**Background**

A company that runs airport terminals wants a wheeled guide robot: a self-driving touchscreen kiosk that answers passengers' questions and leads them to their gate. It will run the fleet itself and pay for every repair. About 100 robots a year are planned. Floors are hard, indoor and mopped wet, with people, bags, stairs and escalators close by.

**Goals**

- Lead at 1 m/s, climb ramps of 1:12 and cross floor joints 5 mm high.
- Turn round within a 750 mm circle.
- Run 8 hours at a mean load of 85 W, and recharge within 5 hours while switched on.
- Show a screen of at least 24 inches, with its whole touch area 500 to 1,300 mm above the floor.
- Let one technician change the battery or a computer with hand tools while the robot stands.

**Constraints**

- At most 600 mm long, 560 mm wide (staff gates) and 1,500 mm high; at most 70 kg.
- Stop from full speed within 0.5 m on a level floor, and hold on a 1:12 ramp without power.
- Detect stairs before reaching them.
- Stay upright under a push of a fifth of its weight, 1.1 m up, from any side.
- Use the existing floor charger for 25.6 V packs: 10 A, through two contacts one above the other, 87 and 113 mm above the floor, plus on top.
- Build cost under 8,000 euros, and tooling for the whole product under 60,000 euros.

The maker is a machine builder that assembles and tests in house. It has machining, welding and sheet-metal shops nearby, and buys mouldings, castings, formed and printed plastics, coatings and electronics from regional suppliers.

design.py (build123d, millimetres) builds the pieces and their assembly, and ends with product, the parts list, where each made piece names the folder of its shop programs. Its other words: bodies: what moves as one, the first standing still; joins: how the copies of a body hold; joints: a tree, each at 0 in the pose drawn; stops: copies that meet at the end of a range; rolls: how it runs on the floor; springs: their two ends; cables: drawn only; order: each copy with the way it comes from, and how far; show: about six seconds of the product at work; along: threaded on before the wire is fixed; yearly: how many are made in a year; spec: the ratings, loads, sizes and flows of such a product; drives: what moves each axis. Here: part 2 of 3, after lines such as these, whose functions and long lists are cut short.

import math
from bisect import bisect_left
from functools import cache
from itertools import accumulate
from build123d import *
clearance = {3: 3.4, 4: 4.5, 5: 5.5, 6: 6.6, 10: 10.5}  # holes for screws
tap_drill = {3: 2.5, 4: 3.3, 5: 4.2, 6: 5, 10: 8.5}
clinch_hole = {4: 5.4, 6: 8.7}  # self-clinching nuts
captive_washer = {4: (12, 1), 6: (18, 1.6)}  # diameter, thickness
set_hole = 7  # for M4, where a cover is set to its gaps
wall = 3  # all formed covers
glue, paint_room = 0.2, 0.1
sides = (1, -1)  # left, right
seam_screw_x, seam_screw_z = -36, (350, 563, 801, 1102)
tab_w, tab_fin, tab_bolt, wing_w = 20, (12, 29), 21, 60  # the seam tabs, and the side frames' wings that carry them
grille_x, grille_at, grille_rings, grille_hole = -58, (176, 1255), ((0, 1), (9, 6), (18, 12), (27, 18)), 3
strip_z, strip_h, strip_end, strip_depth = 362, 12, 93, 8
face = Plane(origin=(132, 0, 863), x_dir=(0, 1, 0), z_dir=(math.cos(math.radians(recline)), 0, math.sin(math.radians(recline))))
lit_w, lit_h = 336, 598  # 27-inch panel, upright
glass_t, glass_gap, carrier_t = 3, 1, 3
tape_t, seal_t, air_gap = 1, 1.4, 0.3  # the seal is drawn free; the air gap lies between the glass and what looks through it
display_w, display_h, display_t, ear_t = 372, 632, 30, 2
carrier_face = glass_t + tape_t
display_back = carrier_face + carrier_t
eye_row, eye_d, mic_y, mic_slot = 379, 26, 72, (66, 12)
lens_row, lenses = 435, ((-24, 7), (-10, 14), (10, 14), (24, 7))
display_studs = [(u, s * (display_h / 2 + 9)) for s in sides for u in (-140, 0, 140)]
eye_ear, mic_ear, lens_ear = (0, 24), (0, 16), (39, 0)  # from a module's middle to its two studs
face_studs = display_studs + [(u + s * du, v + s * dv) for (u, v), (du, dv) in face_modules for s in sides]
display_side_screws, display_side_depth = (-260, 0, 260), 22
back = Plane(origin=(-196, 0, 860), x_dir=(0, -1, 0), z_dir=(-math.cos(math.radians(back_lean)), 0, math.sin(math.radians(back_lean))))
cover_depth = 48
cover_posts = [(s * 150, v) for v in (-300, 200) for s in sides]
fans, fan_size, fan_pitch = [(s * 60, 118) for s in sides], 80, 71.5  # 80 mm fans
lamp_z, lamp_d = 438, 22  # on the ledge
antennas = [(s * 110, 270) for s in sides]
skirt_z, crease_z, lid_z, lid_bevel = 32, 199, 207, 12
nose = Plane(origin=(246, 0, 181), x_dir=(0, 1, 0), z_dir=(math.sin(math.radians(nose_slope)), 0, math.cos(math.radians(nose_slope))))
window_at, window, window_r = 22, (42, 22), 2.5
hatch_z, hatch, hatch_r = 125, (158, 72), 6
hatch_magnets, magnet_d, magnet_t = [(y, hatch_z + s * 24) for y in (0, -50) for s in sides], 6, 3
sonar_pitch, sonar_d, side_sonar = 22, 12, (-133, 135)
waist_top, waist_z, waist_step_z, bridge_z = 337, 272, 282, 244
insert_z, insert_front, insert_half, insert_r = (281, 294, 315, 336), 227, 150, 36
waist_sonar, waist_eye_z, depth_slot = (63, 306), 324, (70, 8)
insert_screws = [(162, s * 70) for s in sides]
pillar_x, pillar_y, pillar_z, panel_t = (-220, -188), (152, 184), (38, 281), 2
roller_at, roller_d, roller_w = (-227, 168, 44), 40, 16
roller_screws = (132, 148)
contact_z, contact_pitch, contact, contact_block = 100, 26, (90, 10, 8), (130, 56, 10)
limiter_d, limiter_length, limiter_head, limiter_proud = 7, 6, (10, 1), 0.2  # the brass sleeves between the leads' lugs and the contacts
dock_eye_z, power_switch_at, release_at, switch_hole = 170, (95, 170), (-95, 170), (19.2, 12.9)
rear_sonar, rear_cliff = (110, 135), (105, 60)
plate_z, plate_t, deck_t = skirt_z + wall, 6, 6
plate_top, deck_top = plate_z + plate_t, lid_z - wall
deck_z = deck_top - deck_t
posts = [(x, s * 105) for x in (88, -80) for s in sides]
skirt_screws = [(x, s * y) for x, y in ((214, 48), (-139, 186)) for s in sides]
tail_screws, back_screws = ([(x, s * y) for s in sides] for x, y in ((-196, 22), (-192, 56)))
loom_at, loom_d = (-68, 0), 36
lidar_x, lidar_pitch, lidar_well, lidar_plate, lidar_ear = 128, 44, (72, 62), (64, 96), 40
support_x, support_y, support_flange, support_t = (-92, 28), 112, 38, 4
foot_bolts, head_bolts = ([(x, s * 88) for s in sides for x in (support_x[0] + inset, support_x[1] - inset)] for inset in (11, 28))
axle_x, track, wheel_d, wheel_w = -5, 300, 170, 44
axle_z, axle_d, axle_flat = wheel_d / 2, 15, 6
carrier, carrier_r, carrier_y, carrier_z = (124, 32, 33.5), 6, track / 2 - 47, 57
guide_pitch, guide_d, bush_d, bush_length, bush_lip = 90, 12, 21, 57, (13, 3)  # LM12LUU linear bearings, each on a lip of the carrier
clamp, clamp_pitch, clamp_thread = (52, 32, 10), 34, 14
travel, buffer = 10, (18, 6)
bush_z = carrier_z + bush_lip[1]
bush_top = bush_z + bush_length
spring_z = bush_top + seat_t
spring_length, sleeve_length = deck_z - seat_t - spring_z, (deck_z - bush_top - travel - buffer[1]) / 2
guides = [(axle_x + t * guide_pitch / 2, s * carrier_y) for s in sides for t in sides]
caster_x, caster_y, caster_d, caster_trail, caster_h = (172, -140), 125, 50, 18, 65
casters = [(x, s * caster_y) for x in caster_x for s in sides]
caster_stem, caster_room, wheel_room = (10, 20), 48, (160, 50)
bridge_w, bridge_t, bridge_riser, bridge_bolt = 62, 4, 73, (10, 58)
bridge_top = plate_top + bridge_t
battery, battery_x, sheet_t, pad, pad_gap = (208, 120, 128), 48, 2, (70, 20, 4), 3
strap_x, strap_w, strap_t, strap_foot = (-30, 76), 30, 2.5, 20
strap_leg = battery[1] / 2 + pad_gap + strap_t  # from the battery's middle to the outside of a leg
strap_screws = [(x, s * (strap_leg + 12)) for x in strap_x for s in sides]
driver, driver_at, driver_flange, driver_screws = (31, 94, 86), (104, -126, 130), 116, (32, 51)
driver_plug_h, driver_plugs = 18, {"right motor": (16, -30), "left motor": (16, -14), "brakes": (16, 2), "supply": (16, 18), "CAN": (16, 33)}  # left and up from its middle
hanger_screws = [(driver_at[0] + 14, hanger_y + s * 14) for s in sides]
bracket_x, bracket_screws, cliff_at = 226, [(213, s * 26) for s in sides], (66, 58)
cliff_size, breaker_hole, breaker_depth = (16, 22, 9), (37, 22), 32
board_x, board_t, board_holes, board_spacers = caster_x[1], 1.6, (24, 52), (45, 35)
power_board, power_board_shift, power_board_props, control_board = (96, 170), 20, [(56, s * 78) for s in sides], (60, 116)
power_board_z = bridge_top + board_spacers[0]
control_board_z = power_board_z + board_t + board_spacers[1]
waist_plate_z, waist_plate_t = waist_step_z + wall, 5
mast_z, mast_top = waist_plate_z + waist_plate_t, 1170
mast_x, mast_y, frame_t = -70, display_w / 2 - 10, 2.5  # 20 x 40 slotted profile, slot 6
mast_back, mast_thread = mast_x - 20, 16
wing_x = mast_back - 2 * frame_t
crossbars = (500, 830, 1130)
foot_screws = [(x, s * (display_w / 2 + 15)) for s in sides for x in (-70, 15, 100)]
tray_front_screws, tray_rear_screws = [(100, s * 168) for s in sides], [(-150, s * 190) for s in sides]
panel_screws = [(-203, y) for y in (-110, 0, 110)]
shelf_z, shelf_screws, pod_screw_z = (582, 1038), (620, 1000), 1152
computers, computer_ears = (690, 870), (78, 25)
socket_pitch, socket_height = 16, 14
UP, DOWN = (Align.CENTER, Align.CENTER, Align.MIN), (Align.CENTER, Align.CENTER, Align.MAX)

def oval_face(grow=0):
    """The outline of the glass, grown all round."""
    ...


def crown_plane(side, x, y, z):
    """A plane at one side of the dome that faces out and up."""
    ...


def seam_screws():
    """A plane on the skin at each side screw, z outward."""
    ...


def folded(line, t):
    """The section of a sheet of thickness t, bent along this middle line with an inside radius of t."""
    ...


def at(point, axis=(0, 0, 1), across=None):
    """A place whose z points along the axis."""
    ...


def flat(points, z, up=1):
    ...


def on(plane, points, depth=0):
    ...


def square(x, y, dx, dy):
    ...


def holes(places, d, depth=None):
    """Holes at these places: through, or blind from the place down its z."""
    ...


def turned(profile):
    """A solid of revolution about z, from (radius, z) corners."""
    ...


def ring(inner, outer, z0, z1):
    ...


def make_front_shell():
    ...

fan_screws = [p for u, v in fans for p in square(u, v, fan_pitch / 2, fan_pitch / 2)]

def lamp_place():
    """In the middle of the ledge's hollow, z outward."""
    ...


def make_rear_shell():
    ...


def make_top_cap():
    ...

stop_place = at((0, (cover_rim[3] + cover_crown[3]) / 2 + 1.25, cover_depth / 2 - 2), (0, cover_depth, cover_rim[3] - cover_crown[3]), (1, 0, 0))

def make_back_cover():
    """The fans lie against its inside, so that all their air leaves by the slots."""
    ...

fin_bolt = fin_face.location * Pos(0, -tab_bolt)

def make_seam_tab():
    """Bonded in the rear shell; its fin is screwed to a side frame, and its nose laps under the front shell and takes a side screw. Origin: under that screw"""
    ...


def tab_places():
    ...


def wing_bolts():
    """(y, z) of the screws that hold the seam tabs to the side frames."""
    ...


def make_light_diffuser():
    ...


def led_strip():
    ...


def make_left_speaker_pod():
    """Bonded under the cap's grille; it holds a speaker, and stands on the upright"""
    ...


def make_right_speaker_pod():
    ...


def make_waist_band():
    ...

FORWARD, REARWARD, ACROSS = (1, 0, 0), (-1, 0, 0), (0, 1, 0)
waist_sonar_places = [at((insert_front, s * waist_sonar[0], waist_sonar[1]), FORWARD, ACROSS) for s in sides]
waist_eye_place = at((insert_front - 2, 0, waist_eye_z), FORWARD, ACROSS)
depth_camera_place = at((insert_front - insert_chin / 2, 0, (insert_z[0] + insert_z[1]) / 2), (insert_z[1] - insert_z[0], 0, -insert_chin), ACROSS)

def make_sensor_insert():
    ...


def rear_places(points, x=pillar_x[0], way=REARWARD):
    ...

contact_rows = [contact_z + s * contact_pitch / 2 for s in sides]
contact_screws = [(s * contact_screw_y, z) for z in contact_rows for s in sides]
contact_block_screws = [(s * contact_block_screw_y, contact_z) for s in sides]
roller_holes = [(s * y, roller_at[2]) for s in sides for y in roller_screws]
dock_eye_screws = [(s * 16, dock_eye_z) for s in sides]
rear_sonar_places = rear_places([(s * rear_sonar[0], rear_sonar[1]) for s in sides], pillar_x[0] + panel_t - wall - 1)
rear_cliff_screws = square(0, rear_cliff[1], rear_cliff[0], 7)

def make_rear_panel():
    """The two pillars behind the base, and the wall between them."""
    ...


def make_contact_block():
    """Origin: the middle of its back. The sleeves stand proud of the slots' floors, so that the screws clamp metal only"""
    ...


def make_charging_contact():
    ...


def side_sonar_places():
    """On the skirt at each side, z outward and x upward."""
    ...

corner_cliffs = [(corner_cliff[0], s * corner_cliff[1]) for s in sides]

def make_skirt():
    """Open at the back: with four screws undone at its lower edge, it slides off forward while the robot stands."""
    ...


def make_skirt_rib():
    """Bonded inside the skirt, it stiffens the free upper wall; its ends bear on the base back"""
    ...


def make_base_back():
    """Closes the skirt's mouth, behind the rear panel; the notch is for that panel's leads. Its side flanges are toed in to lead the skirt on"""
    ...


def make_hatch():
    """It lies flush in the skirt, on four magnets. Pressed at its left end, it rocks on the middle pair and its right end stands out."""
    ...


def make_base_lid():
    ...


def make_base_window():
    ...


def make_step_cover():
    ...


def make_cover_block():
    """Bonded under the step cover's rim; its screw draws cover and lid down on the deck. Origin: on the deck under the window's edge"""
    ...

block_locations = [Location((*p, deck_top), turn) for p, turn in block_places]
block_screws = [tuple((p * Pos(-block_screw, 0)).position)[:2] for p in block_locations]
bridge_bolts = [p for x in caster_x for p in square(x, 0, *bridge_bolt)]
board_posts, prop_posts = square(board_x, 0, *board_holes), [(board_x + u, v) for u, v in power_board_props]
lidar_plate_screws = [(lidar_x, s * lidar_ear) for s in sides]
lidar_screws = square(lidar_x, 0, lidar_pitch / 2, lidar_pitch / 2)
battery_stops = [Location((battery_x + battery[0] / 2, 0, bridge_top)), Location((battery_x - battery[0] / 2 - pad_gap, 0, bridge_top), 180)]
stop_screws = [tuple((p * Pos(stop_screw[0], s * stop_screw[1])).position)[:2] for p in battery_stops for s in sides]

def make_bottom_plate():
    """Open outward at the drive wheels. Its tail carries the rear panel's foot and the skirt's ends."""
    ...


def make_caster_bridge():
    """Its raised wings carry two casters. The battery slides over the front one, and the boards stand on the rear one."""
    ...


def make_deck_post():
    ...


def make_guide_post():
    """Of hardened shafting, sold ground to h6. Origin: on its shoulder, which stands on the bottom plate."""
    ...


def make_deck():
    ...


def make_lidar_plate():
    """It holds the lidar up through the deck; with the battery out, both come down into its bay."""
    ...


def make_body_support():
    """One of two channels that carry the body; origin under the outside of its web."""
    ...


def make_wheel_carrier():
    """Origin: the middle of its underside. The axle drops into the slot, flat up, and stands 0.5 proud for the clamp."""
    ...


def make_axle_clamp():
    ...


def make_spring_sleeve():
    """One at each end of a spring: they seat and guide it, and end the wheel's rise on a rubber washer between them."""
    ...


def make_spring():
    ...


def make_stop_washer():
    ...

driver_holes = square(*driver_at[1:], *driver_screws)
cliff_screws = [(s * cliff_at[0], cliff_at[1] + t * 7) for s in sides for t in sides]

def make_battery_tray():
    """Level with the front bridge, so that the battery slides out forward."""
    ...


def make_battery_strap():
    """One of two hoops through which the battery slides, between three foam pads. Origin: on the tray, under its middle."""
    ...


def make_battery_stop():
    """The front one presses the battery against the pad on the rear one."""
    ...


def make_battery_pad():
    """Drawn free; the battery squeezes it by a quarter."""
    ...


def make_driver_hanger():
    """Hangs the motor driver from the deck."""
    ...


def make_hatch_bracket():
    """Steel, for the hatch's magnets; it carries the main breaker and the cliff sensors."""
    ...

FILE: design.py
def circuit_board(size, shift, props=()):
    with BuildPart() as board:
        with BuildSketch(), Locations((shift, 0)):
            Rectangle(*size)
        extrude(amount=board_t)
        holes([*square(0, 0, *board_holes), *props], 3.2)
    return board.part


def make_power_board():
    return circuit_board(power_board, power_board_shift, power_board_props)


def make_controller_board():
    return circuit_board(control_board, 0)


# ======== Upper frame
mast_screws = square(mast_x, 0, 10, mast_y)


def make_waist_plate():
    with BuildPart() as plate:
        with BuildSketch(Plane.XY.offset(waist_plate_z)):
            with Locations((-33, 0)):
                RectangleRounded(360, 2 * 214, 62)
            with Locations((140, 0)):
                RectangleRounded(68, 200, 8)
            with Locations(loom_at):
                Circle(loom_d / 2, mode=Mode.SUBTRACT)
            with Locations((88, 0)):
                RectangleRounded(80, 260, 20, mode=Mode.SUBTRACT)
            with Locations((-148, 0)):
                RectangleRounded(64, 280, 20, mode=Mode.SUBTRACT)
        extrude(amount=waist_plate_t)
        holes(head_bolts, clearance[6])
        holes(mast_screws, clearance[5])
        holes(panel_screws, clearance[4])
        holes(foot_screws + tray_front_screws + tray_rear_screws + insert_screws, 4)
    return plate.part


def slotted_section(cells):
    """Slotted profile 20 wide, slot 6, with a core hole for M5 in each cell."""
    slot = [(11, 3.1), (8.2, 3.1), (8.2, 5.5), (6.6, 5.5), (4, 2.9)]
    centres = [20 * k - 10 * (cells - 1) for k in range(cells)]
    with BuildSketch() as section:
        RectangleRounded(20 * cells, 20, 1.5)
        with Locations(*[Location((x, 0), turn) for x in centres for turn in (90, 270)], Location((centres[-1], 0), 0), Location((centres[0], 0), 180)):
            Polygon(*slot, *[(x, -y) for x, y in slot[::-1]], align=None, mode=Mode.SUBTRACT)
        with Locations(*[(x, 0) for x in centres]):
            Circle(tap_drill[5] / 2, mode=Mode.SUBTRACT)
        if cells > 1:
            half = [(2.7, 8.2), (2.7, 6), (6, 2.6), (6, -2.6), (2.7, -6), (2.7, -8.2)]
            Polygon(*half, *[(-x, -y) for x, y in half], align=None, mode=Mode.SUBTRACT)
    return section.sketch


def make_upright():
    section = slotted_section(2)
    with BuildPart() as bar:
        extrude(section, mast_top - mast_z)
        holes(flat([(s * 10, 0) for s in sides], 0, -1), 5, mast_thread)
        holes([at((0, 0, z - mast_z), ACROSS) for z in crossbars], clearance[5])
    return bar.part


crossbar_length = 2 * mast_y - 20


def make_crossbar():
    section = slotted_section(1)
    with BuildPart() as bar:
        extrude(section, crossbar_length)
        holes([Pos(0, 0, crossbar_length), Rot(180, 0, 0)], 5, mast_thread)
    return bar.part


def beside_display(v, depth):
    point = face.from_local_coords((0, v, -depth))
    return point.X, point.Z


frame_holes = [beside_display(v, display_side_depth) for v in display_side_screws]


def make_left_side_frame():
    """The wedge that holds the display at its recline. Its four wings carry the body shells."""
    t, y, toe, bolts = frame_t, display_w / 2, 114, [p for p in wing_bolts() if p[0] > 0]
    head, knee = beside_display(290, 11), beside_display(-290, 11)
    with BuildPart() as frame:
        with BuildSketch(Plane.XZ.offset(-y)) as web:
            Polygon((mast_back, mast_z + 20), (toe, mast_z + 20), knee, head, (mast_back, head[1]), align=None)
            fillet(web.vertices().sort_by(Axis.Y)[2:], 8)
            for z0, z1, x0, x1 in ((350, 560, 82, 128), (610, 820, 128, 84), (870, 1090, 74, 28)):
                with BuildSketch(mode=Mode.SUBTRACT) as light:
                    Polygon((-45, z0), (x0, z0), (x1, z1), (-45, z1), align=None)
                    fillet(light.vertices(), 16)
        extrude(amount=-t)
        with BuildSketch(Plane.YZ.offset(mast_back)):
            add(folded([(y + t / 2, mast_z + 20), (y + t / 2, mast_z + t / 2), (y + 24, mast_z + t / 2)], t))
        extrude(amount=toe - mast_back)
        for (reach, _), z in zip(bolts, seam_screw_z):
            with BuildSketch(Plane.XY.offset(z)):
                add(folded([(mast_back + 10, y + t / 2), (wing_x + t / 2, y + t / 2), (wing_x + t / 2, round(reach) + 9)], t))
            extrude(amount=wing_w / 2, both=True)
        holes(rear_places(bolts, wing_x), set_hole, t)
        holes([at((mast_x, y + t, z), ACROSS) for z in crossbars], clearance[5], t)
        holes([at((x, y + t, z), ACROSS) for x, z in frame_holes], clearance[4], t)
        holes(flat(foot_screws[:3], mast_z + t), clearance[4], t)
    return frame.part


def make_right_side_frame():
    left = make_left_side_frame()
    with BuildPart() as frame:
        mirror(left, about=Plane.XZ)
    return frame.part


tray_x = mast_back - frame_t
tray_screws = [(s * mast_y, z) for s in sides for z in shelf_screws]
computer_screws = [p for z in computers for p in square(0, z, *computer_ears)]


def make_computer_tray():
    """It spans the uprights; its shelves reach back to two lips that carry the rear shell."""
    t = frame_t
    lip = lambda z: (back.from_local_coords((0, z - back.origin.Z, -wall - t / 2)).X, z)
    low, high = shelf_z
    with BuildPart() as tray:
        with BuildSketch(Plane.XZ):
            add(folded([lip(low - 34), lip(low), (tray_x + t / 2, low), (tray_x + t / 2, high), lip(high), lip(high + 34)], t))
        extrude(amount=display_w / 2, both=True)
        with BuildSketch(Plane.XY.offset(low - 10)), Locations(*[(tray_x - 46, s * 88) for s in sides]):
            RectangleRounded(52, 150, 12)
        extrude(amount=high - low + 20, mode=Mode.SUBTRACT)
        with BuildSketch(Plane.YZ.offset(tray_x)):
            with Locations(*[(s * 124, z) for s in sides for z in (710, 910)]):
                RectangleRounded(60, 170, 14)
            with Locations((0, 975)):
                RectangleRounded(110, 60, 14)
        extrude(amount=t, mode=Mode.SUBTRACT)
        holes(rear_places(tray_screws, tray_x), clearance[5], t)
        holes(rear_places(computer_screws, tray_x), clinch_hole[4], t)
        holes(on(back, cover_posts, wall - 1), clinch_hole[4], t + 2)
    return tray.part


def face_openings(grow):
    """What looks or listens through the face."""
    with BuildSketch() as openings:
        Rectangle(lit_w + 2 * grow, lit_h + 2 * grow)
        with Locations((0, eye_row)):
            Circle(eye_d / 2 + grow)
        with Locations(*[(s * mic_y, eye_row) for s in sides]):
            SlotOverall(mic_slot[0] + 2 * grow, mic_slot[1] + 2 * grow)
        for u, d in lenses:
            with Locations((u, lens_row)):
                Circle(d / 2 + grow / 2)
    return openings.sketch


def face_sheet(depth, t):
    """A sheet behind the glass, in the face's own frame."""
    openings = face_openings(0.5)
    with BuildPart() as sheet:
        with BuildSketch(Plane.XY.offset(-depth)):
            add(oval_face(-3))
            add(openings, mode=Mode.SUBTRACT)
        extrude(amount=-t)
    return sheet.part


def make_display_carrier():
    """Display, cameras and microphones go on its flush studs from behind, and come off without touching the glass."""
    sheet = face_sheet(carrier_face, carrier_t)
    with BuildPart() as plate:
        add(sheet)
        holes(face_studs, 3)
    return plate.part


def make_glass_tape():
    """Black foam, adhesive on both sides; it lets glass and aluminium expand apart."""
    return face_sheet(glass_t, tape_t)


# ======== Bought parts
def oval_glass():
    """One sheet over screen and cameras; only the microphones have slots."""
    with BuildPart() as glass:
        with BuildSketch():
            add(oval_face())
            with Locations(*[(s * mic_y, eye_row) for s in sides]):
                SlotOverall(mic_slot[0] + 0.6, mic_slot[1] + 0.6, mode=Mode.SUBTRACT)
        extrude(amount=-glass_t)
    return glass.part


def glass_seal():
    """Stuck round the glass's edge; the front shell's rim bears on it."""
    with BuildPart() as seal:
        with BuildSketch():
            add(oval_face(seal_t))
            add(oval_face(), mode=Mode.SUBTRACT)
        extrude(amount=-glass_t)
    return seal.part


def threads(places, m, depth, male=False):
    ends = [(p.position, (p * Pos(0, 0, -depth)).position) for p in places]
    return [{"male": male, "d": m, "pitch": round(m - tap_drill[m], 1), "from": list(a), "to": list(b)} for a, b in ends]


display_side_taps = [at((s * display_w / 2, v, -display_side_depth), (s, 0, 0)) for s in sides for v in display_side_screws]


def display():
    """In the face's own frame."""
    with BuildPart() as unit:
        with Locations((0, 0, -display_back)):
            Box(display_w, display_h, display_t, align=DOWN)
            Box(lit_w, lit_h, display_back - glass_t - air_gap, align=UP)
            with Locations(*display_studs):
                Box(24, 18, ear_t, align=DOWN)
        with Locations((0, -140, -display_back - display_t)):  # its controller, with the sockets
            Box(160, 110, 14, align=DOWN)
        holes(display_studs, clearance[3])
        holes(display_side_taps, 4, 8)
    return unit.part


def face_sensor(size, ear, eyes, depth=glass_t + air_gap):
    """A flanged module behind the carrier, whose eyes (u, length, height) end at depth under the glass's surface."""
    with BuildPart() as unit:
        with Locations((0, 0, -display_back)):
            Box(*size, align=DOWN)
            Box(*[max(side, 2 * reach + 12) for side, reach in zip(size, ear)], ear_t, align=DOWN)
        with BuildSketch(Plane.XY.offset(-display_back)):
            for u, length, height in eyes:
                with Locations((u, 0)):
                    SlotOverall(length, height) if length > height else Circle(height / 2)
        extrude(amount=display_back - depth)
        if eyes[0][1] == eye_d:
            holes([Pos(0, 0, -depth)], 12, 2)
        holes([(s * ear[0], s * ear[1]) for s in sides], clearance[3])
    return unit.part


def boxed(size, *bosses, taps=(), m=3, depth=7):
    """A cased unit that stands on z = 0; bosses are further solids on it."""
    with BuildPart() as unit:
        with BuildSketch():
            RectangleRounded(*size[:2], min(size[:2]) / 16)
        extrude(amount=size[2])
        for boss in bosses:
            add(boss)
        if taps:
            holes(taps, m, depth)
    return unit.part


def lump(centre, size):
    return Solid.make_box(*size, Plane(Vector(centre) - Vector(size) / 2))


def sonar():
    """z = 0 is the outside of the cover that it looks through."""
    with BuildPart() as unit:
        with Locations((0, 0, -wall - 1)):
            Box(38, 17, 10, align=DOWN)
            with Locations(*[(s * sonar_pitch / 2, 0) for s in sides]):
                Cylinder(sonar_d / 2 - 0.1, wall + 0.5, align=UP)
    return unit.part


def waist_camera():
    with BuildPart() as unit:
        with Locations((0, 0, -wall - 1.5)):
            Box(22, 18, 12, align=DOWN)
            Cylinder(sonar_d / 2 - 0.1, wall + 1, align=UP)
    return unit.part


def depth_camera():
    with BuildPart() as unit:
        with Locations((0, 0, -2.5)):
            Box(78, 13, 16, align=DOWN)
        with BuildSketch(Plane.XY.offset(-2.5)):
            SlotOverall(depth_slot[0] - 0.6, depth_slot[1] - 0.6)
        extrude(amount=2)
    return unit.part


lidar_taps = flat(square(0, 0, lidar_pitch / 2, lidar_pitch / 2), 0, -1)
cliff_taps = flat([(0, s * 7) for s in sides], 0, -1)
dock_eye_taps = flat([(s * 16, 0) for s in sides], 0, -1)
fan_taps = flat(square(0, 0, fan_pitch / 2, fan_pitch / 2), 0, -1)


def lidar():
    return boxed((56, 56, 38), turned([(0, 38), (21, 38), (24, 66), (22, 70), (0, 70)]), lump((-31, 0, 18), (6, 16, 8)), taps=lidar_taps)


def battery_pack():
    return boxed(battery, lump((battery[0] / 2 + 5, 40, 108), (10, 24, 9)))


def motor_driver():
    """x across the robot, z forward from its hanger. Its keyed plugs face forward, and are drawn in their sockets."""
    depth, width, height = driver
    with BuildPart() as unit:
        Box(width, driver_flange, 4, align=UP)
        Box(width, height, depth, align=UP)
        with Locations((-22, 0, depth)), GridLocations(10, 0, 4, 1):
            Box(5, height, 6, align=DOWN, mode=Mode.SUBTRACT)
        with Locations(*[(u, v, depth) for u, v in driver_plugs.values()]):
            Box(22, 11, driver_plug_h, align=UP)
        holes(square(0, 0, *driver_screws), clearance[4])
    return unit.part


def computer(height):
    with BuildPart() as unit:
        with BuildSketch():
            RectangleRounded(140, 120, 6)
        extrude(amount=height)
        with Locations((0, 0, height)), GridLocations(10, 0, 13, 1):
            Box(6, 120, 10, align=DOWN, mode=Mode.SUBTRACT)
        with Locations((0, 0, socket_height)), GridLocations(socket_pitch, 120, 8, 2):  # sockets for supply, Ethernet, USB, video, sound and antennas
            Box(12, 16, 9, mode=Mode.SUBTRACT)
        Box(2 * computer_ears[0] + 16, 2 * computer_ears[1] + 20, ear_t, align=UP)
        holes(square(0, 0, *computer_ears), clearance[4])
    return unit.part


def fan():
    with BuildPart() as unit:
        with BuildSketch():
            RectangleRounded(fan_size, fan_size, 4)
            Circle(38, mode=Mode.SUBTRACT)
            Circle(17)
        extrude(amount=25)
        with Locations((0, 0, 12)), PolarLocations(27.5, 7), Locations(Rot(40, 0, 0)):
            Box(23, 20, 1.5)
        holes(fan_taps, 4, 10)
    return unit.part


def speaker():
    return turned([(0, -6), (10, -6), (27, 0), (33, 0), (33, -4), (22, -14), (18, -14), (18, -24), (0, -24)])


def stop_button():
    return turned([(0, 16), (11, 15), (15, 12), (15, 8), (8, 7), (8, 2), (11, 2), (11, -14), (10, -14), (10, -34), (0, -34)])


def stop_collar():
    return turned([(11, 0), (19, 0), (19, 2), (15, 4), (11, 4)])


def ledge_lamp():
    r = lamp_d / 2 - glue / 2
    return turned([(0, 6), (r - 4, 5), (r, 2), (r, -12), (r - 5, -12), (r - 5, -20), (0, -20)])


def barbs(half, panel):
    """The two catches of a snap-in case, behind a panel."""
    ramp = [(half - 1, -panel - 0.1), (half + 0.5, -panel - 0.1), (half - 1, -panel - 7)]
    return [Solid.extrude(Face(Wire.make_polygon([(s * x, -4, z) for x, z in ramp])), (0, 8, 0)) for s in sides]


def breaker():
    """Its two tabs are drawn in their insulated receptacles."""
    case = lump((0, 0, -breaker_depth / 2), (breaker_hole[0] - 0.2, breaker_hole[1] - 0.2, breaker_depth))
    return boxed((breaker_hole[0] + 4, breaker_hole[1] + 4, 2), case, lump((0, 0, 4), (26, 15, 4)),
                 *[lump((s * 10, 0, -breaker_depth - 11), (5, 10, 22)) for s in sides], *barbs(breaker_hole[0] / 2, sheet_t))


def rocker_switch(*catches):
    return boxed((21, 15, 2), lump((0, 0, -5.5), (19, 12.7, 11)), lump((0, 0, 3.5), (16.6, 10, 3)), lump((0, 0, -14), (7.8, 4.8, 6.1)), *catches)


def grommet(hole, t):
    r = hole / 2
    return turned([(r - 3, -t - 2), (r + 3, -t - 2), (r + 3, -t), (r, -t), (r, 0), (r + 3, 0), (r + 3, 2), (r - 3, 2)])


# ---- The hub motor, a bought unit: z outward along the axle from the wheel's middle, x up
axle_shoulder = carrier_y + carrier[1] / 2 - track / 2
axle_end = axle_shoulder - carrier[1] - 3
hub_bearings = (-22, 7)  # 6202: 15 x 35 x 11


def hub_axle():
    r = axle_d / 2
    with BuildPart() as axle:
        add(turned([(4, axle_end), (r - 0.5, axle_end), (r - 0.02, axle_end + 0.5), (r - 0.02, axle_shoulder), (10, axle_shoulder), (10, -22), (r, -22), (r, -11),
                    (10.5, -11), (10.5, 7), (r, 7), (r, 18), (0, 18), (0, -4), (4, -4)]))
        with Locations((axle_flat + 5, 0, axle_shoulder)):
            Box(10, 20, 50, align=DOWN, mode=Mode.SUBTRACT)
    return axle.part


def hub_stator():
    with BuildPart() as stator:
        with BuildSketch():
            Circle(62)
            Circle(40, mode=Mode.SUBTRACT)
            with PolarLocations(56, 27):
                Rectangle(16, 3, mode=Mode.SUBTRACT)
        extrude(amount=12, both=True)
        add(ring(21, 82, -2, 2))
    return stator.part


def hub_brake():
    """Magnet, springs and armature, on the stator's web. Without current the armature presses on the lining in the shell."""
    return ring(46, 78, 2, 16.2)


def hub_shell():
    return turned([(0, 22), (70, 22), (70, -17.5), (66, -17.5), (66, 19), (21.5, 19), (21.5, 7), (17.5, 7), (17.5, 18), (14, 18), (14, 19), (0, 19)])


def hub_cover():
    with BuildPart() as cover:
        add(turned([(17.5, -22), (70, -22), (70, -18), (21.5, -18), (21.5, -11), (17.5, -11)]))
        with Locations((0, 0, -22)), PolarLocations(65, 6):  # its six screws
            Cylinder(3.5, 2, align=DOWN)
    return cover.part


def hub_tyre():
    with BuildPart() as tyre:
        add(ring(140, wheel_d, -wheel_w / 2, wheel_w / 2))
        fillet(tyre.edges().filter_by(GeomType.CIRCLE).group_by(SortBy.RADIUS)[-1], 9)
        add([ring(wheel_d - 4, wheel_d + 2, z - 1, z + 1) for z in (-6, 6)], mode=Mode.SUBTRACT)
    return tyre.part


# ---- The swivel caster, a bought unit: origin on the floor under its swivel; the wheels trail along x
def caster_head():
    """Threaded stem, spanner flats and ball race."""
    with BuildPart() as head:
        with BuildSketch(Plane.XY.offset(caster_h)):
            RegularPolygon(8.5, 6, major_radius=False)
        extrude(amount=-4.5)
        add(ring(0, 36, caster_h - 8, caster_h - 4))
        add(ring(0, 12, caster_h - 13, caster_h - 4))
        add(ring(0, caster_stem[0], caster_h, caster_h + caster_stem[1]))
    return head.part


def caster_fork():
    top = caster_h - 8.05
    with BuildPart() as fork:
        with BuildSketch(Plane.XZ):
            Polygon((-14, top - 5.5), (16, top - 5.5), (caster_trail + 8, caster_d / 2), (caster_trail - 8, caster_d / 2), align=None)
            with Locations((caster_trail, caster_d / 2)):
                Circle(8)
        extrude(amount=5, both=True)
        add(ring(12.1, 38, top - 5.5, top))
        holes([at((caster_trail, 0, caster_d / 2), ACROSS)], 8.1)
    return fork.part


def caster_wheel():
    r = caster_d / 2
    half = [(4, 5.1), (9, 5.1), (9, 6), (r - 2, 6), (r, 8), (r, 17), (r - 3, 19.5), (15, 19.5), (14, 17), (6, 17), (5, 19), (0, 19)]
    return turned(half + [(a, -z) for a, z in half[::-1]])


# ---- The anti-tip roller, a bought unit: origin in the wheel's middle, z outward, x forward
roller_taps = [at((pillar_x[0] - roller_at[0], 0, y - roller_at[1]), FORWARD) for y in roller_screws]


def roller_bracket():
    with BuildPart() as bracket:
        with Locations((0, 0, -roller_w / 2 - 0.2)):
            Box(2 * (pillar_x[0] - roller_at[0]), 18, 36, align=DOWN)
        add(turned([(0, -9), (4, -9), (4, roller_w / 2 - 1.8), (7, roller_w / 2 - 1.8), (7, roller_w / 2), (0, roller_w / 2)]))
        holes(roller_taps, 4, 10)
    return bracket.part


def roller():
    r, w = roller_d / 2, roller_w / 2
    return turned([(4.05, -w), (r - 2, -w), (r, 2 - w), (r, w - 2), (r - 2, w), (8, w), (8, w - 2), (4.05, w - 2)])


# ---- Fasteners: the origin is where the head bears, and the shank points down
def screw(head, m, length, key, socket_depth):
    with BuildPart() as part:
        add(turned([(0, -length), (m / 2 - 0.4, -length), (m / 2, 0.5 - length), *head]))
        with BuildSketch(Plane.XY.offset(head[-1][1])):
            RegularPolygon(key / 2, 6, major_radius=False)
        extrude(amount=-socket_depth, mode=Mode.SUBTRACT)
    return part.part


@cache
def button_screw(m, length):
    """ISO 7380"""
    d, k, key = {3: (5.7, 1.65, 2), 4: (7.6, 2.2, 2.5), 5: (9.5, 2.75, 3), 6: (10.5, 3.3, 4)}[m]
    return screw([(m / 2, 0), (d / 2, 0), (d / 2, 0.15 * k), (0.45 * d, 0.4 * k), (key * 0.62, k), (0, k)], m, length, key, 0.6 * k)


@cache
def washer_screw(m, length):
    """ISO 7380 with a captive washer, on whose underside the origin lies."""
    d, t = captive_washer[m]
    with BuildPart() as part:
        with Locations((0, 0, t)):
            add(button_screw(m, length))
        Cylinder(d / 2, t, align=UP)
    return part.part


@cache
def cap_screw(m, length):
    """ISO 4762"""
    d, key = {4: (7, 3), 5: (8.5, 4), 6: (10, 5)}[m]
    return screw([(m / 2, 0), (d / 2, 0), (d / 2, 0.9 * m), (0.45 * d, m), (0, m)], m, length, key, 0.55 * m)


@cache
def sunk_screw(m, length):
    """ISO 10642"""
    return screw([(m / 2, -0.62 * m), (1.12 * m, 0), (0, 0)], m, length, {3: 2, 4: 2.5, 6: 4}[m], 0.44 * m)


def lock_nut(m):
    """ISO 10511"""
    flats, body, height = {3: (5.5, 2.4, 4), 4: (7, 3.2, 5), 10: (16, 8.4, 11.4)}[m]
    with BuildPart() as nut:
        with BuildSketch():
            RegularPolygon(flats / 2, 6, major_radius=False)
        extrude(amount=body)
        add(turned([(0, body), (0.47 * flats, body), (0.4 * flats, height), (0, height)]))
        Hole(m / 2)
    return nut.part


def clinch(m):
    """A self-clinching nut; z = 0 is the sheet's face."""
    d, height = {4: (7.9, 2), 6: (11, 4)}[m]
    return turned([(m / 2, -0.9), (clinch_hole[m] / 2, -0.9), (clinch_hole[m] / 2, 0), (d / 2, 0), (d / 2, height), (m / 2, height)])


def spacer(m, length, stud):
    """A hexagon spacer, male below and female above."""
    with BuildPart() as part:
        with BuildSketch():
            RegularPolygon({3: 5.5, 4: 7}[m] / 2, 6, major_radius=False)
        extrude(amount=length)
        Cylinder(m / 2, stud, align=DOWN)
        holes([Pos(0, 0, length)], m, 9)
    return part.part


def round_spacer(m, length, stud):
    """12 across, with spanner flats between its ends."""
    with BuildPart() as part:
        Cylinder(6, length, align=UP)
        with Locations(*[(s * 7, 0, length / 2) for s in sides]):
            Box(4, 12, 16, mode=Mode.SUBTRACT)
        Cylinder(m / 2, stud, align=DOWN)
        holes([Pos(0, 0, length)], m, 9)
    return part.part


def pressed_stud(m, length):
    return turned([(0, 0), (m / 2, 0), (m / 2, length - 0.5), (m / 2 - 0.45, length), (0, length)])


def spacer_threads(m, length, stud):
    return threads([Pos()], m, stud, True) + threads([Pos(0, 0, length)], m, 9)


def limiter():
    """A headed compression limiter for M4; z = 0 is the underside of its head."""
    bore, (head, t) = clearance[4] / 2, limiter_head
    return turned([(bore, -limiter_length), (limiter_d / 2, -limiter_length), (limiter_d / 2, 0), (head / 2, 0), (head / 2, t), (bore, t)])


def slot_nut():
    """For slot 6; z = 0 is the profile's face, and y runs along the slot."""
    half = [(2.9, -0.4), (2.9, -1.8), (5.2, -1.8), (5.2, -3.3), (2.8, -5.7)]
    with BuildPart() as nut:
        with BuildSketch(Plane.XZ):
            Polygon(*half, *[(-x, z) for x, z in half[::-1]], align=None)
        extrude(amount=6, both=True)
        Hole(2.5)
    return nut.part


# ======== Places
DOWNWARD, UPWARD = (0, 0, -1), (0, 0, 1)
hubs = [at((axle_x, s * track / 2, axle_z), (0, s, 0), UPWARD) for s in sides]
carriers = [Pos(axle_x, s * carrier_y, carrier_z) for s in sides]
rollers = [at((roller_at[0], s * roller_at[1], roller_at[2]), (0, s, 0), FORWARD) for s in sides]
clamp_z = axle_z + axle_flat
FACE, BACK, TURNED = face.location, back.location, Rot(0, 180, 0)

contact_x, lug_x = pillar_x[0] - limiter_length, pillar_x[0] + limiter_head[1]
hoop_pads = [place for x in strap_x for place in (
    at((x, 0, bridge_top + battery[2] + pad_gap), DOWNWARD, ACROSS), *[at((x, s * (strap_leg - strap_t), bridge_top + battery[2] / 2), (0, -s, 0), UPWARD) for s in sides])]
cliff_places = [*[at((bracket_x, s * cliff_at[0], cliff_at[1]), FORWARD, ACROSS) for s in sides],
                *rear_places([(s * rear_cliff[0], rear_cliff[1]) for s in sides], pillar_x[0] + panel_t, FORWARD),
                *[at((x, y + math.copysign(cliff_size[2] / 2, y), plate_z + cliff_size[1] / 2), (0, -y, 0), FORWARD) for x, y in corner_cliffs]]
slot_nuts = [(y, z) for y, z in tray_screws] + [(s * mast_y, pod_screw_z) for s in sides]

if __name__ == "__main__":
    bridge, support, deck_post, guide_post, upright, crossbar = make_caster_bridge(), make_body_support(), make_deck_post(), make_guide_post(), make_upright(), make_crossbar()
    slider, axle_clamp, sleeve, spring, stop_washer = make_wheel_carrier(), make_axle_clamp(), make_spring_sleeve(), make_spring(), make_stop_washer()
    bush, brake, lining = ring(guide_d + 0.04, bush_d, 0, bush_length), hub_brake(), ring(56, 78, 16.3, 19)
    cover_block, seam_tab, charging_contact = make_cover_block(), make_seam_tab(), make_charging_contact()
    axle, stator, shell, cover, tyre = hub_axle(), hub_stator(), hub_shell(), hub_cover(), hub_tyre()
    magnets, encoder, gasket, inner_ring, outer_ring = ring(125, 132, -13, 13), ring(21, 60, -6, -2), ring(132, 140, -18, -17.5), ring(15, 21.4, 0, 11), ring(21.5, 35, 0, 11)
    swivel, fork, twin, roller_foot, roller_wheel = caster_head(), caster_fork(), caster_wheel(), roller_bracket(), roller()
    eyes, blower, horn, t_nut = sonar(), fan(), speaker(), slot_nut()
    cliff = boxed(cliff_size, taps=cliff_taps)
    microphone = face_sensor((70, 16, 12), mic_ear, [(0, *mic_slot)], 0.8)
    antenna, magnet, nylon_spacer = boxed((80, 20, 2)), ring(0, magnet_d, 0, magnet_t), ring(4.3, 10, 0, waist_step_z - waist_z)
    long_spacer, short_spacer, cover_post = spacer(3, board_spacers[0], 6), spacer(3, board_spacers[1], 6), round_spacer(4, cover_depth - wall, 8)
    insert_m3, insert_m4, clinch_nut, big_clinch_nut = ring(3, 4, -4, 0), ring(4, 5, -6, 0), clinch(4), clinch(6)
    stud, nut, small_stud, small_nut, stem_nut = pressed_stud(4, 12), lock_nut(4), pressed_stud(3, 10), lock_nut(3), lock_nut(caster_stem[0])
    strap, stop, foam = make_battery_strap(), make_battery_stop(), make_battery_pad()
    assembly = Compound(children=[
        Location() * make_bottom_plate(),  # Bottom plate-1
        *[Pos(x, 0, 0) * bridge for x in caster_x],  # Caster bridge
        *[p * sunk_screw(4, 10) for p in flat(bridge_bolts, bridge_top)],  # Bridge bolt
        *[p * swivel for p in flat(casters, 0)],  # Caster head
        *[p * fork for p in flat(casters, 0)],  # Caster fork
        *[at((x + caster_trail, y, caster_d / 2), ACROSS) * twin for x, y in casters],  # Caster wheel
        *[p * stem_nut for p in flat(casters, caster_h + bridge_t)],  # Caster nut
        *[p * deck_post for p in flat(posts, plate_top)],  # Deck post
        *[p * guide_post for p in flat(guides, plate_top)],  # Guide post
        *[p * washer_screw(6, 16) for p in flat(posts + guides, plate_z, -1)],  # Post screw
        *[p * stop_washer for p in flat(guides, plate_top) + flat(guides, bush_top + sleeve_length)],  # Stop washer
        *[p * slider for p in carriers],  # Wheel carrier
        *[p * bush for p in flat(guides, bush_z)],  # Guide bush
        *[p * spring for p in flat(guides, spring_z)],  # Spring
        *[p * sleeve for p in flat(guides, deck_z - sleeve_length) + flat(guides, bush_top + sleeve_length, -1)],  # Spring sleeve
        *[Pos(axle_x, s * carrier_y, clamp_z) * axle_clamp for s in sides],  # Axle clamp
        *[Pos(axle_x + t * clamp_pitch / 2, s * carrier_y, clamp_z + clamp[2]) * cap_screw(6, 20) for s in sides for t in sides],  # Clamp screw
        *[p * axle for p in hubs],  # Hub axle
        *[p * stator for p in hubs],  # Hub stator
        *[p * encoder for p in hubs],  # Hub encoder
        *[p * brake for p in hubs],  # Hub brake magnet
        *[p * lining for p in hubs],  # Hub brake lining
        *[p * Pos(0, 0, z) * inner_ring for p in hubs for z in hub_bearings],  # Hub bearing inner ring
        *[p * Pos(0, 0, z) * outer_ring for p in hubs for z in hub_bearings],  # Hub bearing outer ring
        *[p * shell for p in hubs],  # Hub shell
        *[p * magnets for p in hubs],  # Hub magnet ring
        *[p * gasket for p in hubs],  # Hub gasket
        *[p * cover for p in hubs],  # Hub cover
        *[p * tyre for p in hubs],  # Hub tyre
        Location() * make_battery_tray(),  # Battery tray-1
        Pos(battery_x, 0, bridge_top) * battery_pack(),  # Battery-1
        *[Pos(x, 0, bridge_top) * strap for x in strap_x],  # Battery strap
        *[p * stop for p in battery_stops],  # Battery stop
        *[p * foam for p in [battery_stops[1] * at((0, 0, 17), REARWARD, ACROSS), *hoop_pads]],  # Battery pad
        *[p * button_screw(4, 12) for p in flat(strap_screws + stop_screws, bridge_top + strap_t)],  # Battery screw
        Location() * make_driver_hanger(),  # Driver hanger-1
        *[p * button_screw(4, 8) for p in flat(hanger_screws, deck_z - frame_t, -1)],  # Hanger screw
        at(driver_at, FORWARD, ACROSS) * motor_driver(),  # Motor driver-1
        *[p * stud for p in rear_places(driver_holes, driver_at[0] - frame_t, FORWARD)],  # Driver stud
        *[p * nut for p in rear_places(driver_holes, driver_at[0] + 4, FORWARD)],  # Driver nut
        Location() * make_hatch_bracket(),  # Hatch bracket-1
        *[p * button_screw(4, 6) for p in flat(bracket_screws, plate_top + sheet_t)],  # Bracket screw
        at((bracket_x, 0, hatch_z), FORWARD, ACROSS) * breaker(),  # Main breaker-1
        *[p * cliff for p in cliff_places],  # Cliff sensor
        *[p * button_screw(3, 8) for p in rear_places(cliff_screws, bracket_x - sheet_t) + rear_places(rear_cliff_screws)],  # Cliff screw
        *[p * long_spacer for p in flat(board_posts + prop_posts, bridge_top)],  # Long spacer
        Pos(board_x, 0, power_board_z) * make_power_board(),  # Power board-1
        *[p * short_spacer for p in flat(board_posts, power_board_z + board_t)],  # Short spacer
        Pos(board_x, 0, control_board_z) * make_controller_board(),  # Controller board-1
        *[p * button_screw(3, 6) for p in flat(board_posts, control_board_z + board_t) + flat(prop_posts, power_board_z + board_t)],  # Board screw
        Location() * make_base_back(),  # Base back-1
        *[p * button_screw(4, 8) for p in flat(back_screws, plate_top + frame_t)],  # Back screw
        Location() * make_skirt(),  # Skirt-1
        Location() * make_skirt_rib(),  # Skirt rib-1
        *[p * washer_screw(4, 10) for p in flat(skirt_screws, skirt_z, -1)],  # Skirt screw
        *[p * eyes for p in side_sonar_places() + waist_sonar_places + rear_sonar_places],  # Sonar
        Location() * make_hatch(),  # Hatch-1
        *[p * magnet for p in rear_places(hatch_magnets, bracket_x, FORWARD)],  # Hatch magnet
        Location() * make_deck(),  # Deck-1
        *[p * sunk_screw(6, 20) for p in flat(posts + guides, deck_top)],  # Deck screw
        Pos(*loom_at, deck_top) * grommet(loom_d, deck_t),  # Deck grommet-1
        Pos(lidar_x, 0, deck_z) * lidar(),  # Lidar-1
        Location() * make_lidar_plate(),  # Lidar plate-1
        *[p * button_screw(3, 8) for p in flat(lidar_screws, deck_z - frame_t, -1)],  # Lidar screw
        *[p * button_screw(4, 8) for p in flat(lidar_plate_screws, deck_z - frame_t, -1)],  # Lidar plate screw
        *[Location((sum(support_x) / 2, s * support_y, deck_top), 90 - 90 * s) * support for s in sides],  # Body support
        *[p * big_clinch_nut for p in flat(foot_bolts, deck_z, -1) + flat(head_bolts, waist_plate_z - support_t, -1)],  # Support nut
        *[p * cap_screw(6, 16) for p in flat(foot_bolts, deck_top + support_t) + flat(head_bolts, mast_z)],  # Support bolt
        Location() * make_base_lid(),  # Base lid-1
        nose.location * Pos(0, window_at) * make_base_window(),  # Base window-1
        nose.location * Pos(0, window_at, -wall - glue / 2) * TURNED * boxed((58, 26, 10)),  # Upward sensor-1
        Location() * make_step_cover(),  # Step cover-1
        *[p * cover_block for p in block_locations],  # Cover block
        *[p * button_screw(4, 10) for p in flat(block_screws, deck_top + 4)],  # Block screw
        Location() * make_waist_plate(),  # Waist plate-1
        Pos(*loom_at, mast_z) * grommet(loom_d, waist_plate_t),  # Waist grommet-1
        Location() * make_waist_band(),  # Waist band-1
        *[p * nylon_spacer for p in flat(tray_front_screws, waist_z + wall)],  # Band spacer
        *[p * washer_screw(4, 20) for p in flat(tray_front_screws, waist_z, -1)],  # Long band screw
        *[p * washer_screw(4, 10) for p in flat(tray_rear_screws, waist_step_z, -1)],  # Band screw
        Location() * make_sensor_insert(),  # Sensor insert-1
        *[p * sunk_screw(4, 10) for p in flat(insert_screws, insert_z[0], -1)],  # Insert screw
        waist_eye_place * waist_camera(),  # Waist camera-1
        depth_camera_place * depth_camera(),  # Depth camera-1
        Location() * make_rear_panel(),  # Rear panel-1
        *[p * clinch_nut for p in flat(panel_screws, waist_step_z - panel_t, -1)],  # Panel nut
        *[p * button_screw(4, 12) for p in flat(panel_screws, mast_z)],  # Panel screw
        *[p * button_screw(4, 6) for p in flat(tail_screws, plate_z - panel_t, -1)],  # Tail screw
        rear_places([(0, contact_z)])[0] * make_contact_block(),  # Contact block-1
        *[p * insert_m4 for p in rear_places(contact_block_screws, way=FORWARD)],  # Block insert
        *[p * button_screw(4, 8) for p in rear_places(contact_block_screws + roller_holes, pillar_x[0] + panel_t, FORWARD)],  # Rear screw
        *[p * charging_contact for p in rear_places([(0, z) for z in contact_rows], contact_x)],  # Charging contact
        *[p * limiter() for p in rear_places(contact_screws, way=FORWARD)],  # Contact sleeve
        *[p * button_screw(4, 12) for p in rear_places(contact_screws, lug_x, FORWARD)],  # Contact screw
        rear_places([(0, dock_eye_z)], pillar_x[0] + panel_t, FORWARD)[0] * boxed((42, 18, 12), ring(0, sonar_d - 0.4, -panel_t, 0), taps=dock_eye_taps),  # Docking receiver-1
        *[p * button_screw(3, 8) for p in rear_places(dock_eye_screws)],  # Receiver screw
        rear_places([power_switch_at])[0] * rocker_switch(),  # Power switch-1
        rear_places([release_at])[0] * rocker_switch(*barbs(switch_hole[0] / 2, panel_t)),  # Brake release switch-1
        *[p * roller_foot for p in rollers],  # Roller bracket
        *[p * roller_wheel for p in rollers],  # Roller
        *[Pos(mast_x, s * mast_y, mast_z) * upright for s in sides],  # Upright
        *[p * button_screw(5, 16) for p in flat(mast_screws, waist_plate_z, -1)],  # Mast screw
        *[at((mast_x, -crossbar_length / 2, z), ACROSS, FORWARD) * crossbar for z in crossbars],  # Crossbar
        Location() * make_left_side_frame(),  # Left side frame-1
        Location() * make_right_side_frame(),  # Right side frame-1
        *[at((mast_x, s * (display_w / 2 + frame_t), z), (0, s, 0)) * cap_screw(5, 35) for s in sides for z in crossbars],  # Crossbar screw
        *[p * button_screw(4, 8) for p in flat(foot_screws, mast_z + frame_t)],  # Foot screw
        Location() * make_computer_tray(),  # Computer tray-1
        *[p * t_nut for p in rear_places(slot_nuts, mast_back)],  # Slot nut
        *[p * button_screw(5, 8) for p in rear_places(tray_screws, tray_x)],  # Tray screw
        *[p * TURNED * clinch_nut for p in on(back, cover_posts, wall + frame_t)],  # Clinch nut
        at((tray_x, 0, computers[0]), REARWARD, (0, -1, 0)) * computer(52),  # Navigation computer-1
        at((tray_x, 0, computers[1]), REARWARD, (0, -1, 0)) * computer(38),  # Interface computer-1
        *[p * clinch_nut for p in rear_places(computer_screws, mast_back, FORWARD)],  # Computer nut
        *[p * button_screw(4, 8) for p in rear_places(computer_screws, tray_x - ear_t)],  # Computer screw
        FACE * display(),  # Touch display-1
        *[FACE * p * Pos(0, 0, frame_t) * button_screw(4, 8) for p in display_side_taps],  # Display screw
        FACE * make_display_carrier(),  # Display carrier-1
        *[p * TURNED * small_stud for p in on(face, face_studs, carrier_face)],  # Carrier stud
        *[p * TURNED * small_nut for p in on(face, face_studs, display_back + ear_t)],  # Carrier nut
        FACE * Pos(0, eye_row) * face_sensor((32, 32, 22), eye_ear, [(0, eye_d, eye_d)]),  # Face camera-1
        *[FACE * Pos(s * mic_y, eye_row) * microphone for s in sides],  # Microphone array
        FACE * Pos(0, lens_row) * face_sensor((62, 20, 14), lens_ear, [(u, d, d) for u, d in lenses]),  # Binocular camera-1
        FACE * make_glass_tape(),  # Glass tape-1
        FACE * oval_glass(),  # Oval glass-1
        FACE * glass_seal(),  # Glass seal-1
        Location() * make_top_cap(),  # Top cap-1
        Location() * make_left_speaker_pod(),  # Left speaker pod-1
        Location() * make_right_speaker_pod(),  # Right speaker pod-1
        *[crown_plane(s, grille_x, *grille_at).offset(-20).location * horn for s in sides],  # Speaker
        *[p * button_screw(5, 10) for p in rear_places(slot_nuts[4:], mast_back - 5)],  # Pod screw
        Location() * make_rear_shell(),  # Rear shell-1
        *[p * seam_tab for p in tab_places()],  # Seam tab
        *[p * insert_m3 for p in tab_places()],  # Tab insert
        *[p * fin_bolt * insert_m4 for p in tab_places()],  # Fin insert
        *[p * washer_screw(4, 10) for p in rear_places(wing_bolts(), wing_x + frame_t, FORWARD)],  # Wing screw
        lamp_place() * ledge_lamp(),  # Ledge lamp-1
        *[p * TURNED * blower for p in on(back, fans, wall - cover_depth)],  # Fan
        *[p * washer_screw(4, 10) for p in on(back, fan_screws, -cover_depth)],  # Fan screw
        *[p * TURNED * antenna for p in on(back, antennas, wall)],  # Antenna
        *[p * cover_post for p in on(back, cover_posts)],  # Cover post
        BACK * make_back_cover(),  # Back cover-1
        *[p * washer_screw(4, 10) for p in on(back, cover_posts, -cover_depth)],  # Cover screw
        BACK * stop_place * stop_button(),  # Stop button-1
        BACK * stop_place * stop_collar(),  # Stop collar-1
        BACK * stop_place * ring(22, 28, -wall - 5, -wall),  # Stop nut-1
        Location() * make_front_shell(),  # Front shell-1
        Pos(0, 0, strip_z) * make_light_diffuser(),  # Light diffuser-1
        Pos(0, 0, strip_z) * led_strip(),  # LED strip-1
        *[p.location * sunk_screw(3, 8) for p in seam_screws()],  # Seam screw
    ])


# ======== The product
def copies(name, *numbers):
    return [f"{name}-{n}" for n in numbers]


def span(name, last, first=1):
    return copies(name, *range(first, last + 1))


def put(names, way=None, travel=None):
    names = [names] if isinstance(names, str) else names
    return {"put": names, "from": list(way), "travel": travel} if way else {"put": names}


def group(name, steps, way, travel):
    return [{"group": name, "steps": steps}, put("@" + name, way, travel)]


def made(material, finish, *names):
    return {name: {"folder": name.lower().replace(" ", "_"), "material": material, "finish": finish} for name in names}


def standard(size, *names, **more):
    return {name: {"bought": size, **more} for name in names}


def unit(name, finish, grams, material="ABS", **more):
    return {"bought": name, "finish": finish, "grams": grams, "material": material, **more}


def washer_screws(m, length, *names):
    name = f"button screw ISO 7380 M{m}x{length} with captive {captive_washer[m][0]} mm washer and nylon patch"
    return {n: unit(name, "zinc steel", round(m * m * (length + 12) / 140), STEEL, threads=threads([Pos()], m, length - captive_washer[m][1], True)) for n in names}


WHITE, BLACK, STEEL, STRONG_STEEL, ALUMINIUM = "#f2f2ee paint", "black plastic", "mild steel S235", "structural steel S355", "aluminium 6061-T6"
HUB = "6.5 inch brushless hub servo motor 24 V 200 W, 5 N m, with spring-applied 5 N m brake 24 V 8 W, 6202-2RS bearings, Hall sensors, 4096-count encoder and solid tyre"
CASTER, ROLLER = "swivel caster with M10x20 stem, twin polyurethane wheels 50 mm, ball race, 40 kg", "anti-tip roller 40 mm on its bracket"
FIXED_HUB, TURNING_HUB = ("Hub axle", "Hub stator", "Hub encoder", "Hub brake magnet"), ("Hub shell", "Hub brake lining", "Hub magnet ring", "Hub gasket", "Hub cover", "Hub tyre")
hands = {1: "left", 2: "right"}
corners = {1: "front left", 2: "front right", 3: "rear left", 4: "rear right"}
pair = lambda name, n: copies(name, 2 * n - 1, 2 * n)
fixed_hub = lambda n: [f"{name}-{n}" for name in FIXED_HUB] + pair("Hub bearing inner ring", n)
turning_hub = lambda n: [f"{name}-{n}" for name in TURNING_HUB] + pair("Hub bearing outer ring", n)
caster_unit = lambda n: [f"Caster {part}-{n}" for part in ("head", "fork", "wheel")]
OUT, IN, BEHIND, BEFORE = tuple(face.z_dir), tuple(-face.z_dir), tuple(back.z_dir), tuple(-back.z_dir)
LEFT, RIGHT = ACROSS, (0, -1, 0)
outward = lambda place: place.z_dir if isinstance(place, Plane) else Plane(place).z_dir

pieces = {
    **made("ABS", WHITE, "Front shell", "Rear shell", "Top cap", "Waist band", "Skirt", "Base lid"),
    **made("ABS", "#dcdcda paint", "Step cover"), **made("ABS", "#9c9ea0 paint", "Back cover"), **made("ABS", "white plastic", "Skirt rib"),
    **made("PA12", WHITE, "Sensor insert", "Hatch"),
    **made("PA12", "white plastic", "Seam tab", "Left speaker pod", "Right speaker pod"), **made("PA12", BLACK, "Cover block", "Contact block"),
    **made("acrylic", "#d9d4ff plastic", "Light diffuser"), **made("acrylic", "#10181c plastic", "Base window"),
    **made(STEEL, "zinc steel", "Bottom plate", "Battery tray", "Hatch bracket"), **made(STRONG_STEEL, "zinc steel", "Caster bridge", "Battery strap", "Battery stop"),
    **made(STEEL, "black paint", "Body support"), **made(STEEL, WHITE, "Rear panel"),
    **made(ALUMINIUM, "black anodised aluminium", "Deck", "Display carrier"), **made(ALUMINIUM, "aluminium", "Waist plate", "Deck post", "Wheel carrier", "Axle clamp"),
    **made("aluminium 5052-H32", "aluminium", "Left side frame", "Right side frame", "Computer tray", "Driver hanger", "Lidar plate"), **made("aluminium 5052-H32", WHITE, "Base back"),
    **made("aluminium 6063-T6", "aluminium", "Upright", "Crossbar"),
    **made("hardened shaft steel", "steel", "Guide post"), **made("acetal (POM)", "white plastic", "Spring sleeve"), **made("spring steel", "steel", "Spring"),
    **made("rubber NBR", "black rubber", "Stop washer"), **made("foam", "black foam", "Battery pad", "Glass tape"), **made("copper", "nickel", "Charging contact"),
    **made("FR4", "green", "Power board", "Controller board"),
    "Hub axle": unit(HUB, "steel", 130, "steel C45"), "Hub stator": unit(HUB, "copper", 1250, "electrical steel M400-50A"), "Hub encoder": unit(HUB, "green plastic", 20, "FR4"),
    "Hub bearing inner ring": unit(HUB, "steel", 15, "bearing steel 100Cr6"), "Hub bearing outer ring": unit(HUB, "steel", 30, "bearing steel 100Cr6"),
    "Hub shell": unit(HUB, "black paint", 380, "aluminium A380"), "Hub magnet ring": unit(HUB, "steel", 280, STEEL), "Hub gasket": unit(HUB, "black rubber", 2, "rubber NBR"),
    "Hub cover": unit(HUB, "aluminium", 190, "aluminium A380"), "Hub tyre": unit(HUB, "black rubber", 420, "rubber"),
    "Hub brake magnet": unit(HUB, "steel", 330, STEEL), "Hub brake lining": unit(HUB, "brown plastic", 12, "phenolic laminate"),
    "Guide bush": unit("linear ball bearing LM12LUU, 12 x 21 x 57", "steel", 80, "bearing steel 100Cr6"),
    "Caster head": unit(CASTER, "zinc steel", 60, STEEL, threads=threads([at((0, 0, caster_h), DOWNWARD)], *caster_stem, True)), "Caster fork": unit(CASTER, "zinc steel", 90, STEEL),
    "Caster wheel": unit(CASTER, "#a8651e plastic", 90, "PA6"),
    "Roller bracket": unit(ROLLER, WHITE, 30, ALUMINIUM, threads=threads(roller_taps, 4, 10)), "Roller": unit(ROLLER, BLACK, 22, "PA6"),
    "Battery": unit("LiFePO4 battery pack 25.6 V 30 Ah, with BMS protection, thermistor and RS485 gauge", "#1f5fbf plastic", 6500),
    "Motor driver": unit("two-channel hub servo driver 24 V, 15 A a channel, 30 A peak, CAN", "black anodised aluminium", 450, ALUMINIUM),
    "Main breaker": unit("rocker circuit breaker 32 V DC 30 A, snap-in", BLACK, 40, "PA6"),
    "Power switch": {"bought": "SWITCH rocker"}, "Brake release switch": unit("momentary rocker switch 32 V DC 6 A, snap-in", BLACK, 5, "PA6"),
    "Stop button": unit("latching stop button 22 mm, two NC contacts, 24 V 3 A, with bezel", "#d0201c plastic", 45, "PA6", threads=[{"male": True, "d": 22, "pitch": 1, "from": [0, 0, 0], "to": [0, 0, -14]}]),
    "Stop nut": unit("ring nut M22x1", BLACK, 2, "PA6", threads=[{"male": False, "d": 22, "pitch": 1, "from": [0, 0, -wall], "to": [0, 0, -wall - 5]}]),
    "Stop collar": unit("latching stop button 22 mm, two NC contacts, 24 V 3 A, with bezel", "#f2c200 plastic", 5, "PA6"),
    "Lidar": unit("360 degree lidar 25 m, 5 V 2.5 W", BLACK, 190, threads=threads(lidar_taps, 3, 7)),
    "Sonar": unit("ultrasonic range sensor 5 V 0.1 W, RS485", BLACK, 12),
    "Cliff sensor": unit("infrared cliff sensor 5 V 0.1 W, RS485", BLACK, 5, threads=threads(cliff_taps, 3, 7)),
    "Upward sensor": unit("time-of-flight obstacle sensor 5 V 1 W", BLACK, 20),
    "Docking receiver": unit("infrared docking receiver 5 V 0.1 W", BLACK, 12, threads=threads(dock_eye_taps, 3, 7)),
    "Waist camera": unit("USB camera 5 V 0.7 W", BLACK, 10), "Depth camera": unit("USB depth camera 5 V 2 W", BLACK, 35),
    "Face camera": unit("USB wide-angle camera 5 V 1 W", "#3a4640 plastic", 40),
    "Binocular camera": unit("USB binocular face camera 5 V 1.5 W", "#3c3c40 plastic", 25),
    "Microphone array": unit("USB three-microphone array 5 V 0.3 W", "#1e1e20 plastic", 20),
    "Touch display": unit("27 inch open-frame touch display 12 V 30 W", "#2a3846 plastic", 5200, ALUMINIUM, threads=threads(display_side_taps, 4, 8)),
    "Oval glass": unit("tempered cover glass 3 mm", "clear", 2690, "glass"),
    "Glass seal": unit("self-adhesive EPDM foam strip 3 x 1.4", "black foam", 2, "foam"),
    "Navigation computer": unit("fanless navigation computer 12 V 15 W, with mounting ears", "dark grey paint", 900, ALUMINIUM),
    "Interface computer": unit("fanless interface computer 12 V 10 W with 4G, Wi-Fi and amplifier, with mounting ears", "dark grey paint", 650, ALUMINIUM),
    "Fan": unit("fan 80 x 25, 12 V 1.5 W", BLACK, 80, "PBT-GF30", threads=threads(fan_taps, 4, 10)),
    "Speaker": unit("speaker 66 mm, 4 ohm 10 W", "black paint", 130, STEEL), "Antenna": unit("stick-on antenna for 4G and Wi-Fi", BLACK, 5),
    "LED strip": unit("RGB LED strip 5 V 3 W", "white plastic", 15, "PET", flexible=True), "Ledge lamp": unit("LED panel lamp 22 mm, 5 V 0.1 W", "#5fe0a0 plastic", 10, "PC"),
    "Deck grommet": unit("grommet for a 36 mm hole in 6 mm", "black rubber", 5, "rubber"), "Waist grommet": unit("grommet for a 36 mm hole in 5 mm", "black rubber", 5, "rubber"),
    "Long spacer": unit("hexagon spacer M3x45, male-female", "brass", 9, "brass C360", threads=spacer_threads(3, board_spacers[0], 6)),
    "Short spacer": unit("hexagon spacer M3x35, male-female", "brass", 7, "brass C360", threads=spacer_threads(3, board_spacers[1], 6)),
    "Cover post": unit("round spacer 12 x 45, M4, male-female", "aluminium", 13, ALUMINIUM, threads=spacer_threads(4, cover_depth - wall, 8)),
    "Band spacer": unit("spacer 10 x 4.3 x 10", "white plastic", 1, "PA6"),
    "Contact sleeve": unit("knurled brass compression limiter for M4, 7 x 6, with 10 mm head", "brass", 2, "brass C360"),
    "Slot nut": unit("slot nut M5 for slot 6", "zinc steel", 3, STEEL, threads=threads([Pos(0, 0, -0.4)], 5, 5.3)),
    **standard("MAGNET 6x3", "Hatch magnet"), **standard("INSERT M3x4", "Tab insert"), **standard("INSERT M4x6", "Block insert", "Fin insert"),
    **standard("CLINCH M4", "Clinch nut", "Panel nut", "Computer nut"), **standard("CLINCH M6", "Support nut"), **standard("STUD M4x12", "Driver stud"),
    **standard("STUD M3x10", "Carrier stud"), **standard("ISO10511 M3", "Carrier nut"), **standard("ISO10511 M4", "Driver nut"), **standard("ISO10511 M10", "Caster nut"),
    # Screws that clamp ABS are set dry, to 0.5 N m under a wide washer (the seam screws to 0.2); those between metal pieces take medium threadlocker
    **washer_screws(4, 10, "Skirt screw", "Band screw", "Cover screw", "Fan screw", "Wing screw"), **washer_screws(4, 20, "Long band screw"), **washer_screws(6, 16, "Post screw"),
    **standard("ISO4762 M6x16", "Support bolt"), **standard("ISO4762 M6x20", "Clamp screw"), **standard("ISO4762 M5x35", "Crossbar screw"),
    **standard("ISO7380 M5x16", "Mast screw"), **standard("ISO7380 M5x10", "Pod screw"),
    **standard("ISO7380 M5x8", "Tray screw"), **standard("ISO7380 M4x6", "Bracket screw", "Tail screw"),
    **standard("ISO7380 M4x8", "Rear screw", "Foot screw", "Computer screw", "Display screw", "Hanger screw", "Back screw", "Lidar plate screw"),
    **standard("ISO7380 M4x10", "Block screw"), **standard("ISO7380 M4x12", "Battery screw", "Contact screw", "Panel screw"),
    **standard("ISO7380 M3x6", "Board screw"), **standard("ISO7380 M3x8", "Cliff screw", "Receiver screw", "Lidar screw"),
    **standard("ISO10642 M6x20", "Deck screw"), **standard("ISO10642 M4x10", "Bridge bolt", "Insert screw"),
    **standard("ISO10642 M3x8", "Seam screw"),
}

bodies, joints, stops, springs = {"chassis": ["Bottom plate-1"]}, [], [], []
for (n, hand), s in zip(hands.items(), sides):
    bodies[f"{hand} carrier"] = [f"Wheel carrier-{n}", f"Axle clamp-{n}", *pair("Guide bush", n), *pair("Clamp screw", n), *pair("Spring sleeve", n + 2), *pair("Stop washer", n + 2), *fixed_hub(n)]
    bodies[f"{hand} wheel"], bodies[f"{hand} roller"] = turning_hub(n), [f"Roller-{n}"]
    # The suspension's lower half is used where the floor dips. Unpowered, the brakes hold the wheels; staff hold the release switch to push the robot.
    joints += [{"name": f"{hand} suspension", "type": "slide", "on": "chassis", "moves": f"{hand} carrier", "at": [*guides[2 * n - 2], axle_z], "axis": UPWARD, "range": [-travel, travel]},
               {"name": f"{hand} wheel", "type": "hinge", "on": f"{hand} carrier", "moves": f"{hand} wheel", "at": [axle_x, s * track / 2, axle_z], "axis": ACROSS},
               {"name": f"{hand} roller", "type": "hinge", "on": "chassis", "moves": f"{hand} roller", "at": [roller_at[0], s * roller_at[1], roller_at[2]], "axis": ACROSS}]
    stops += [{"joint": f"{hand} suspension", "at": -travel, "between": [f"Wheel carrier-{n}", f"Stop washer-{2 * n}"]},
              {"joint": f"{hand} suspension", "at": travel, "between": [f"Stop washer-{2 * n + 4}", f"Spring sleeve-{2 * n}"]}]
    springs += [{"copy": f"Spring-{k}", "from": [f"{hand} carrier", [*guides[k - 1], spring_z]], "to": ["chassis", [*guides[k - 1], spring_z + spring_length]]} for k in (2 * n - 1, 2 * n)]
for (n, corner), (x, y) in zip(corners.items(), casters):
    bodies[f"{corner} fork"], bodies[f"{corner} caster"] = [f"Caster fork-{n}"], [f"Caster wheel-{n}"]
    joints += [{"name": f"{corner} swivel", "type": "hinge", "on": "chassis", "moves": f"{corner} fork", "at": [x, y, caster_h - 10], "axis": UPWARD},
               {"name": f"{corner} caster", "type": "hinge", "on": f"{corner} fork", "moves": f"{corner} caster", "at": [x + caster_trail, y, caster_d / 2], "axis": ACROSS}]
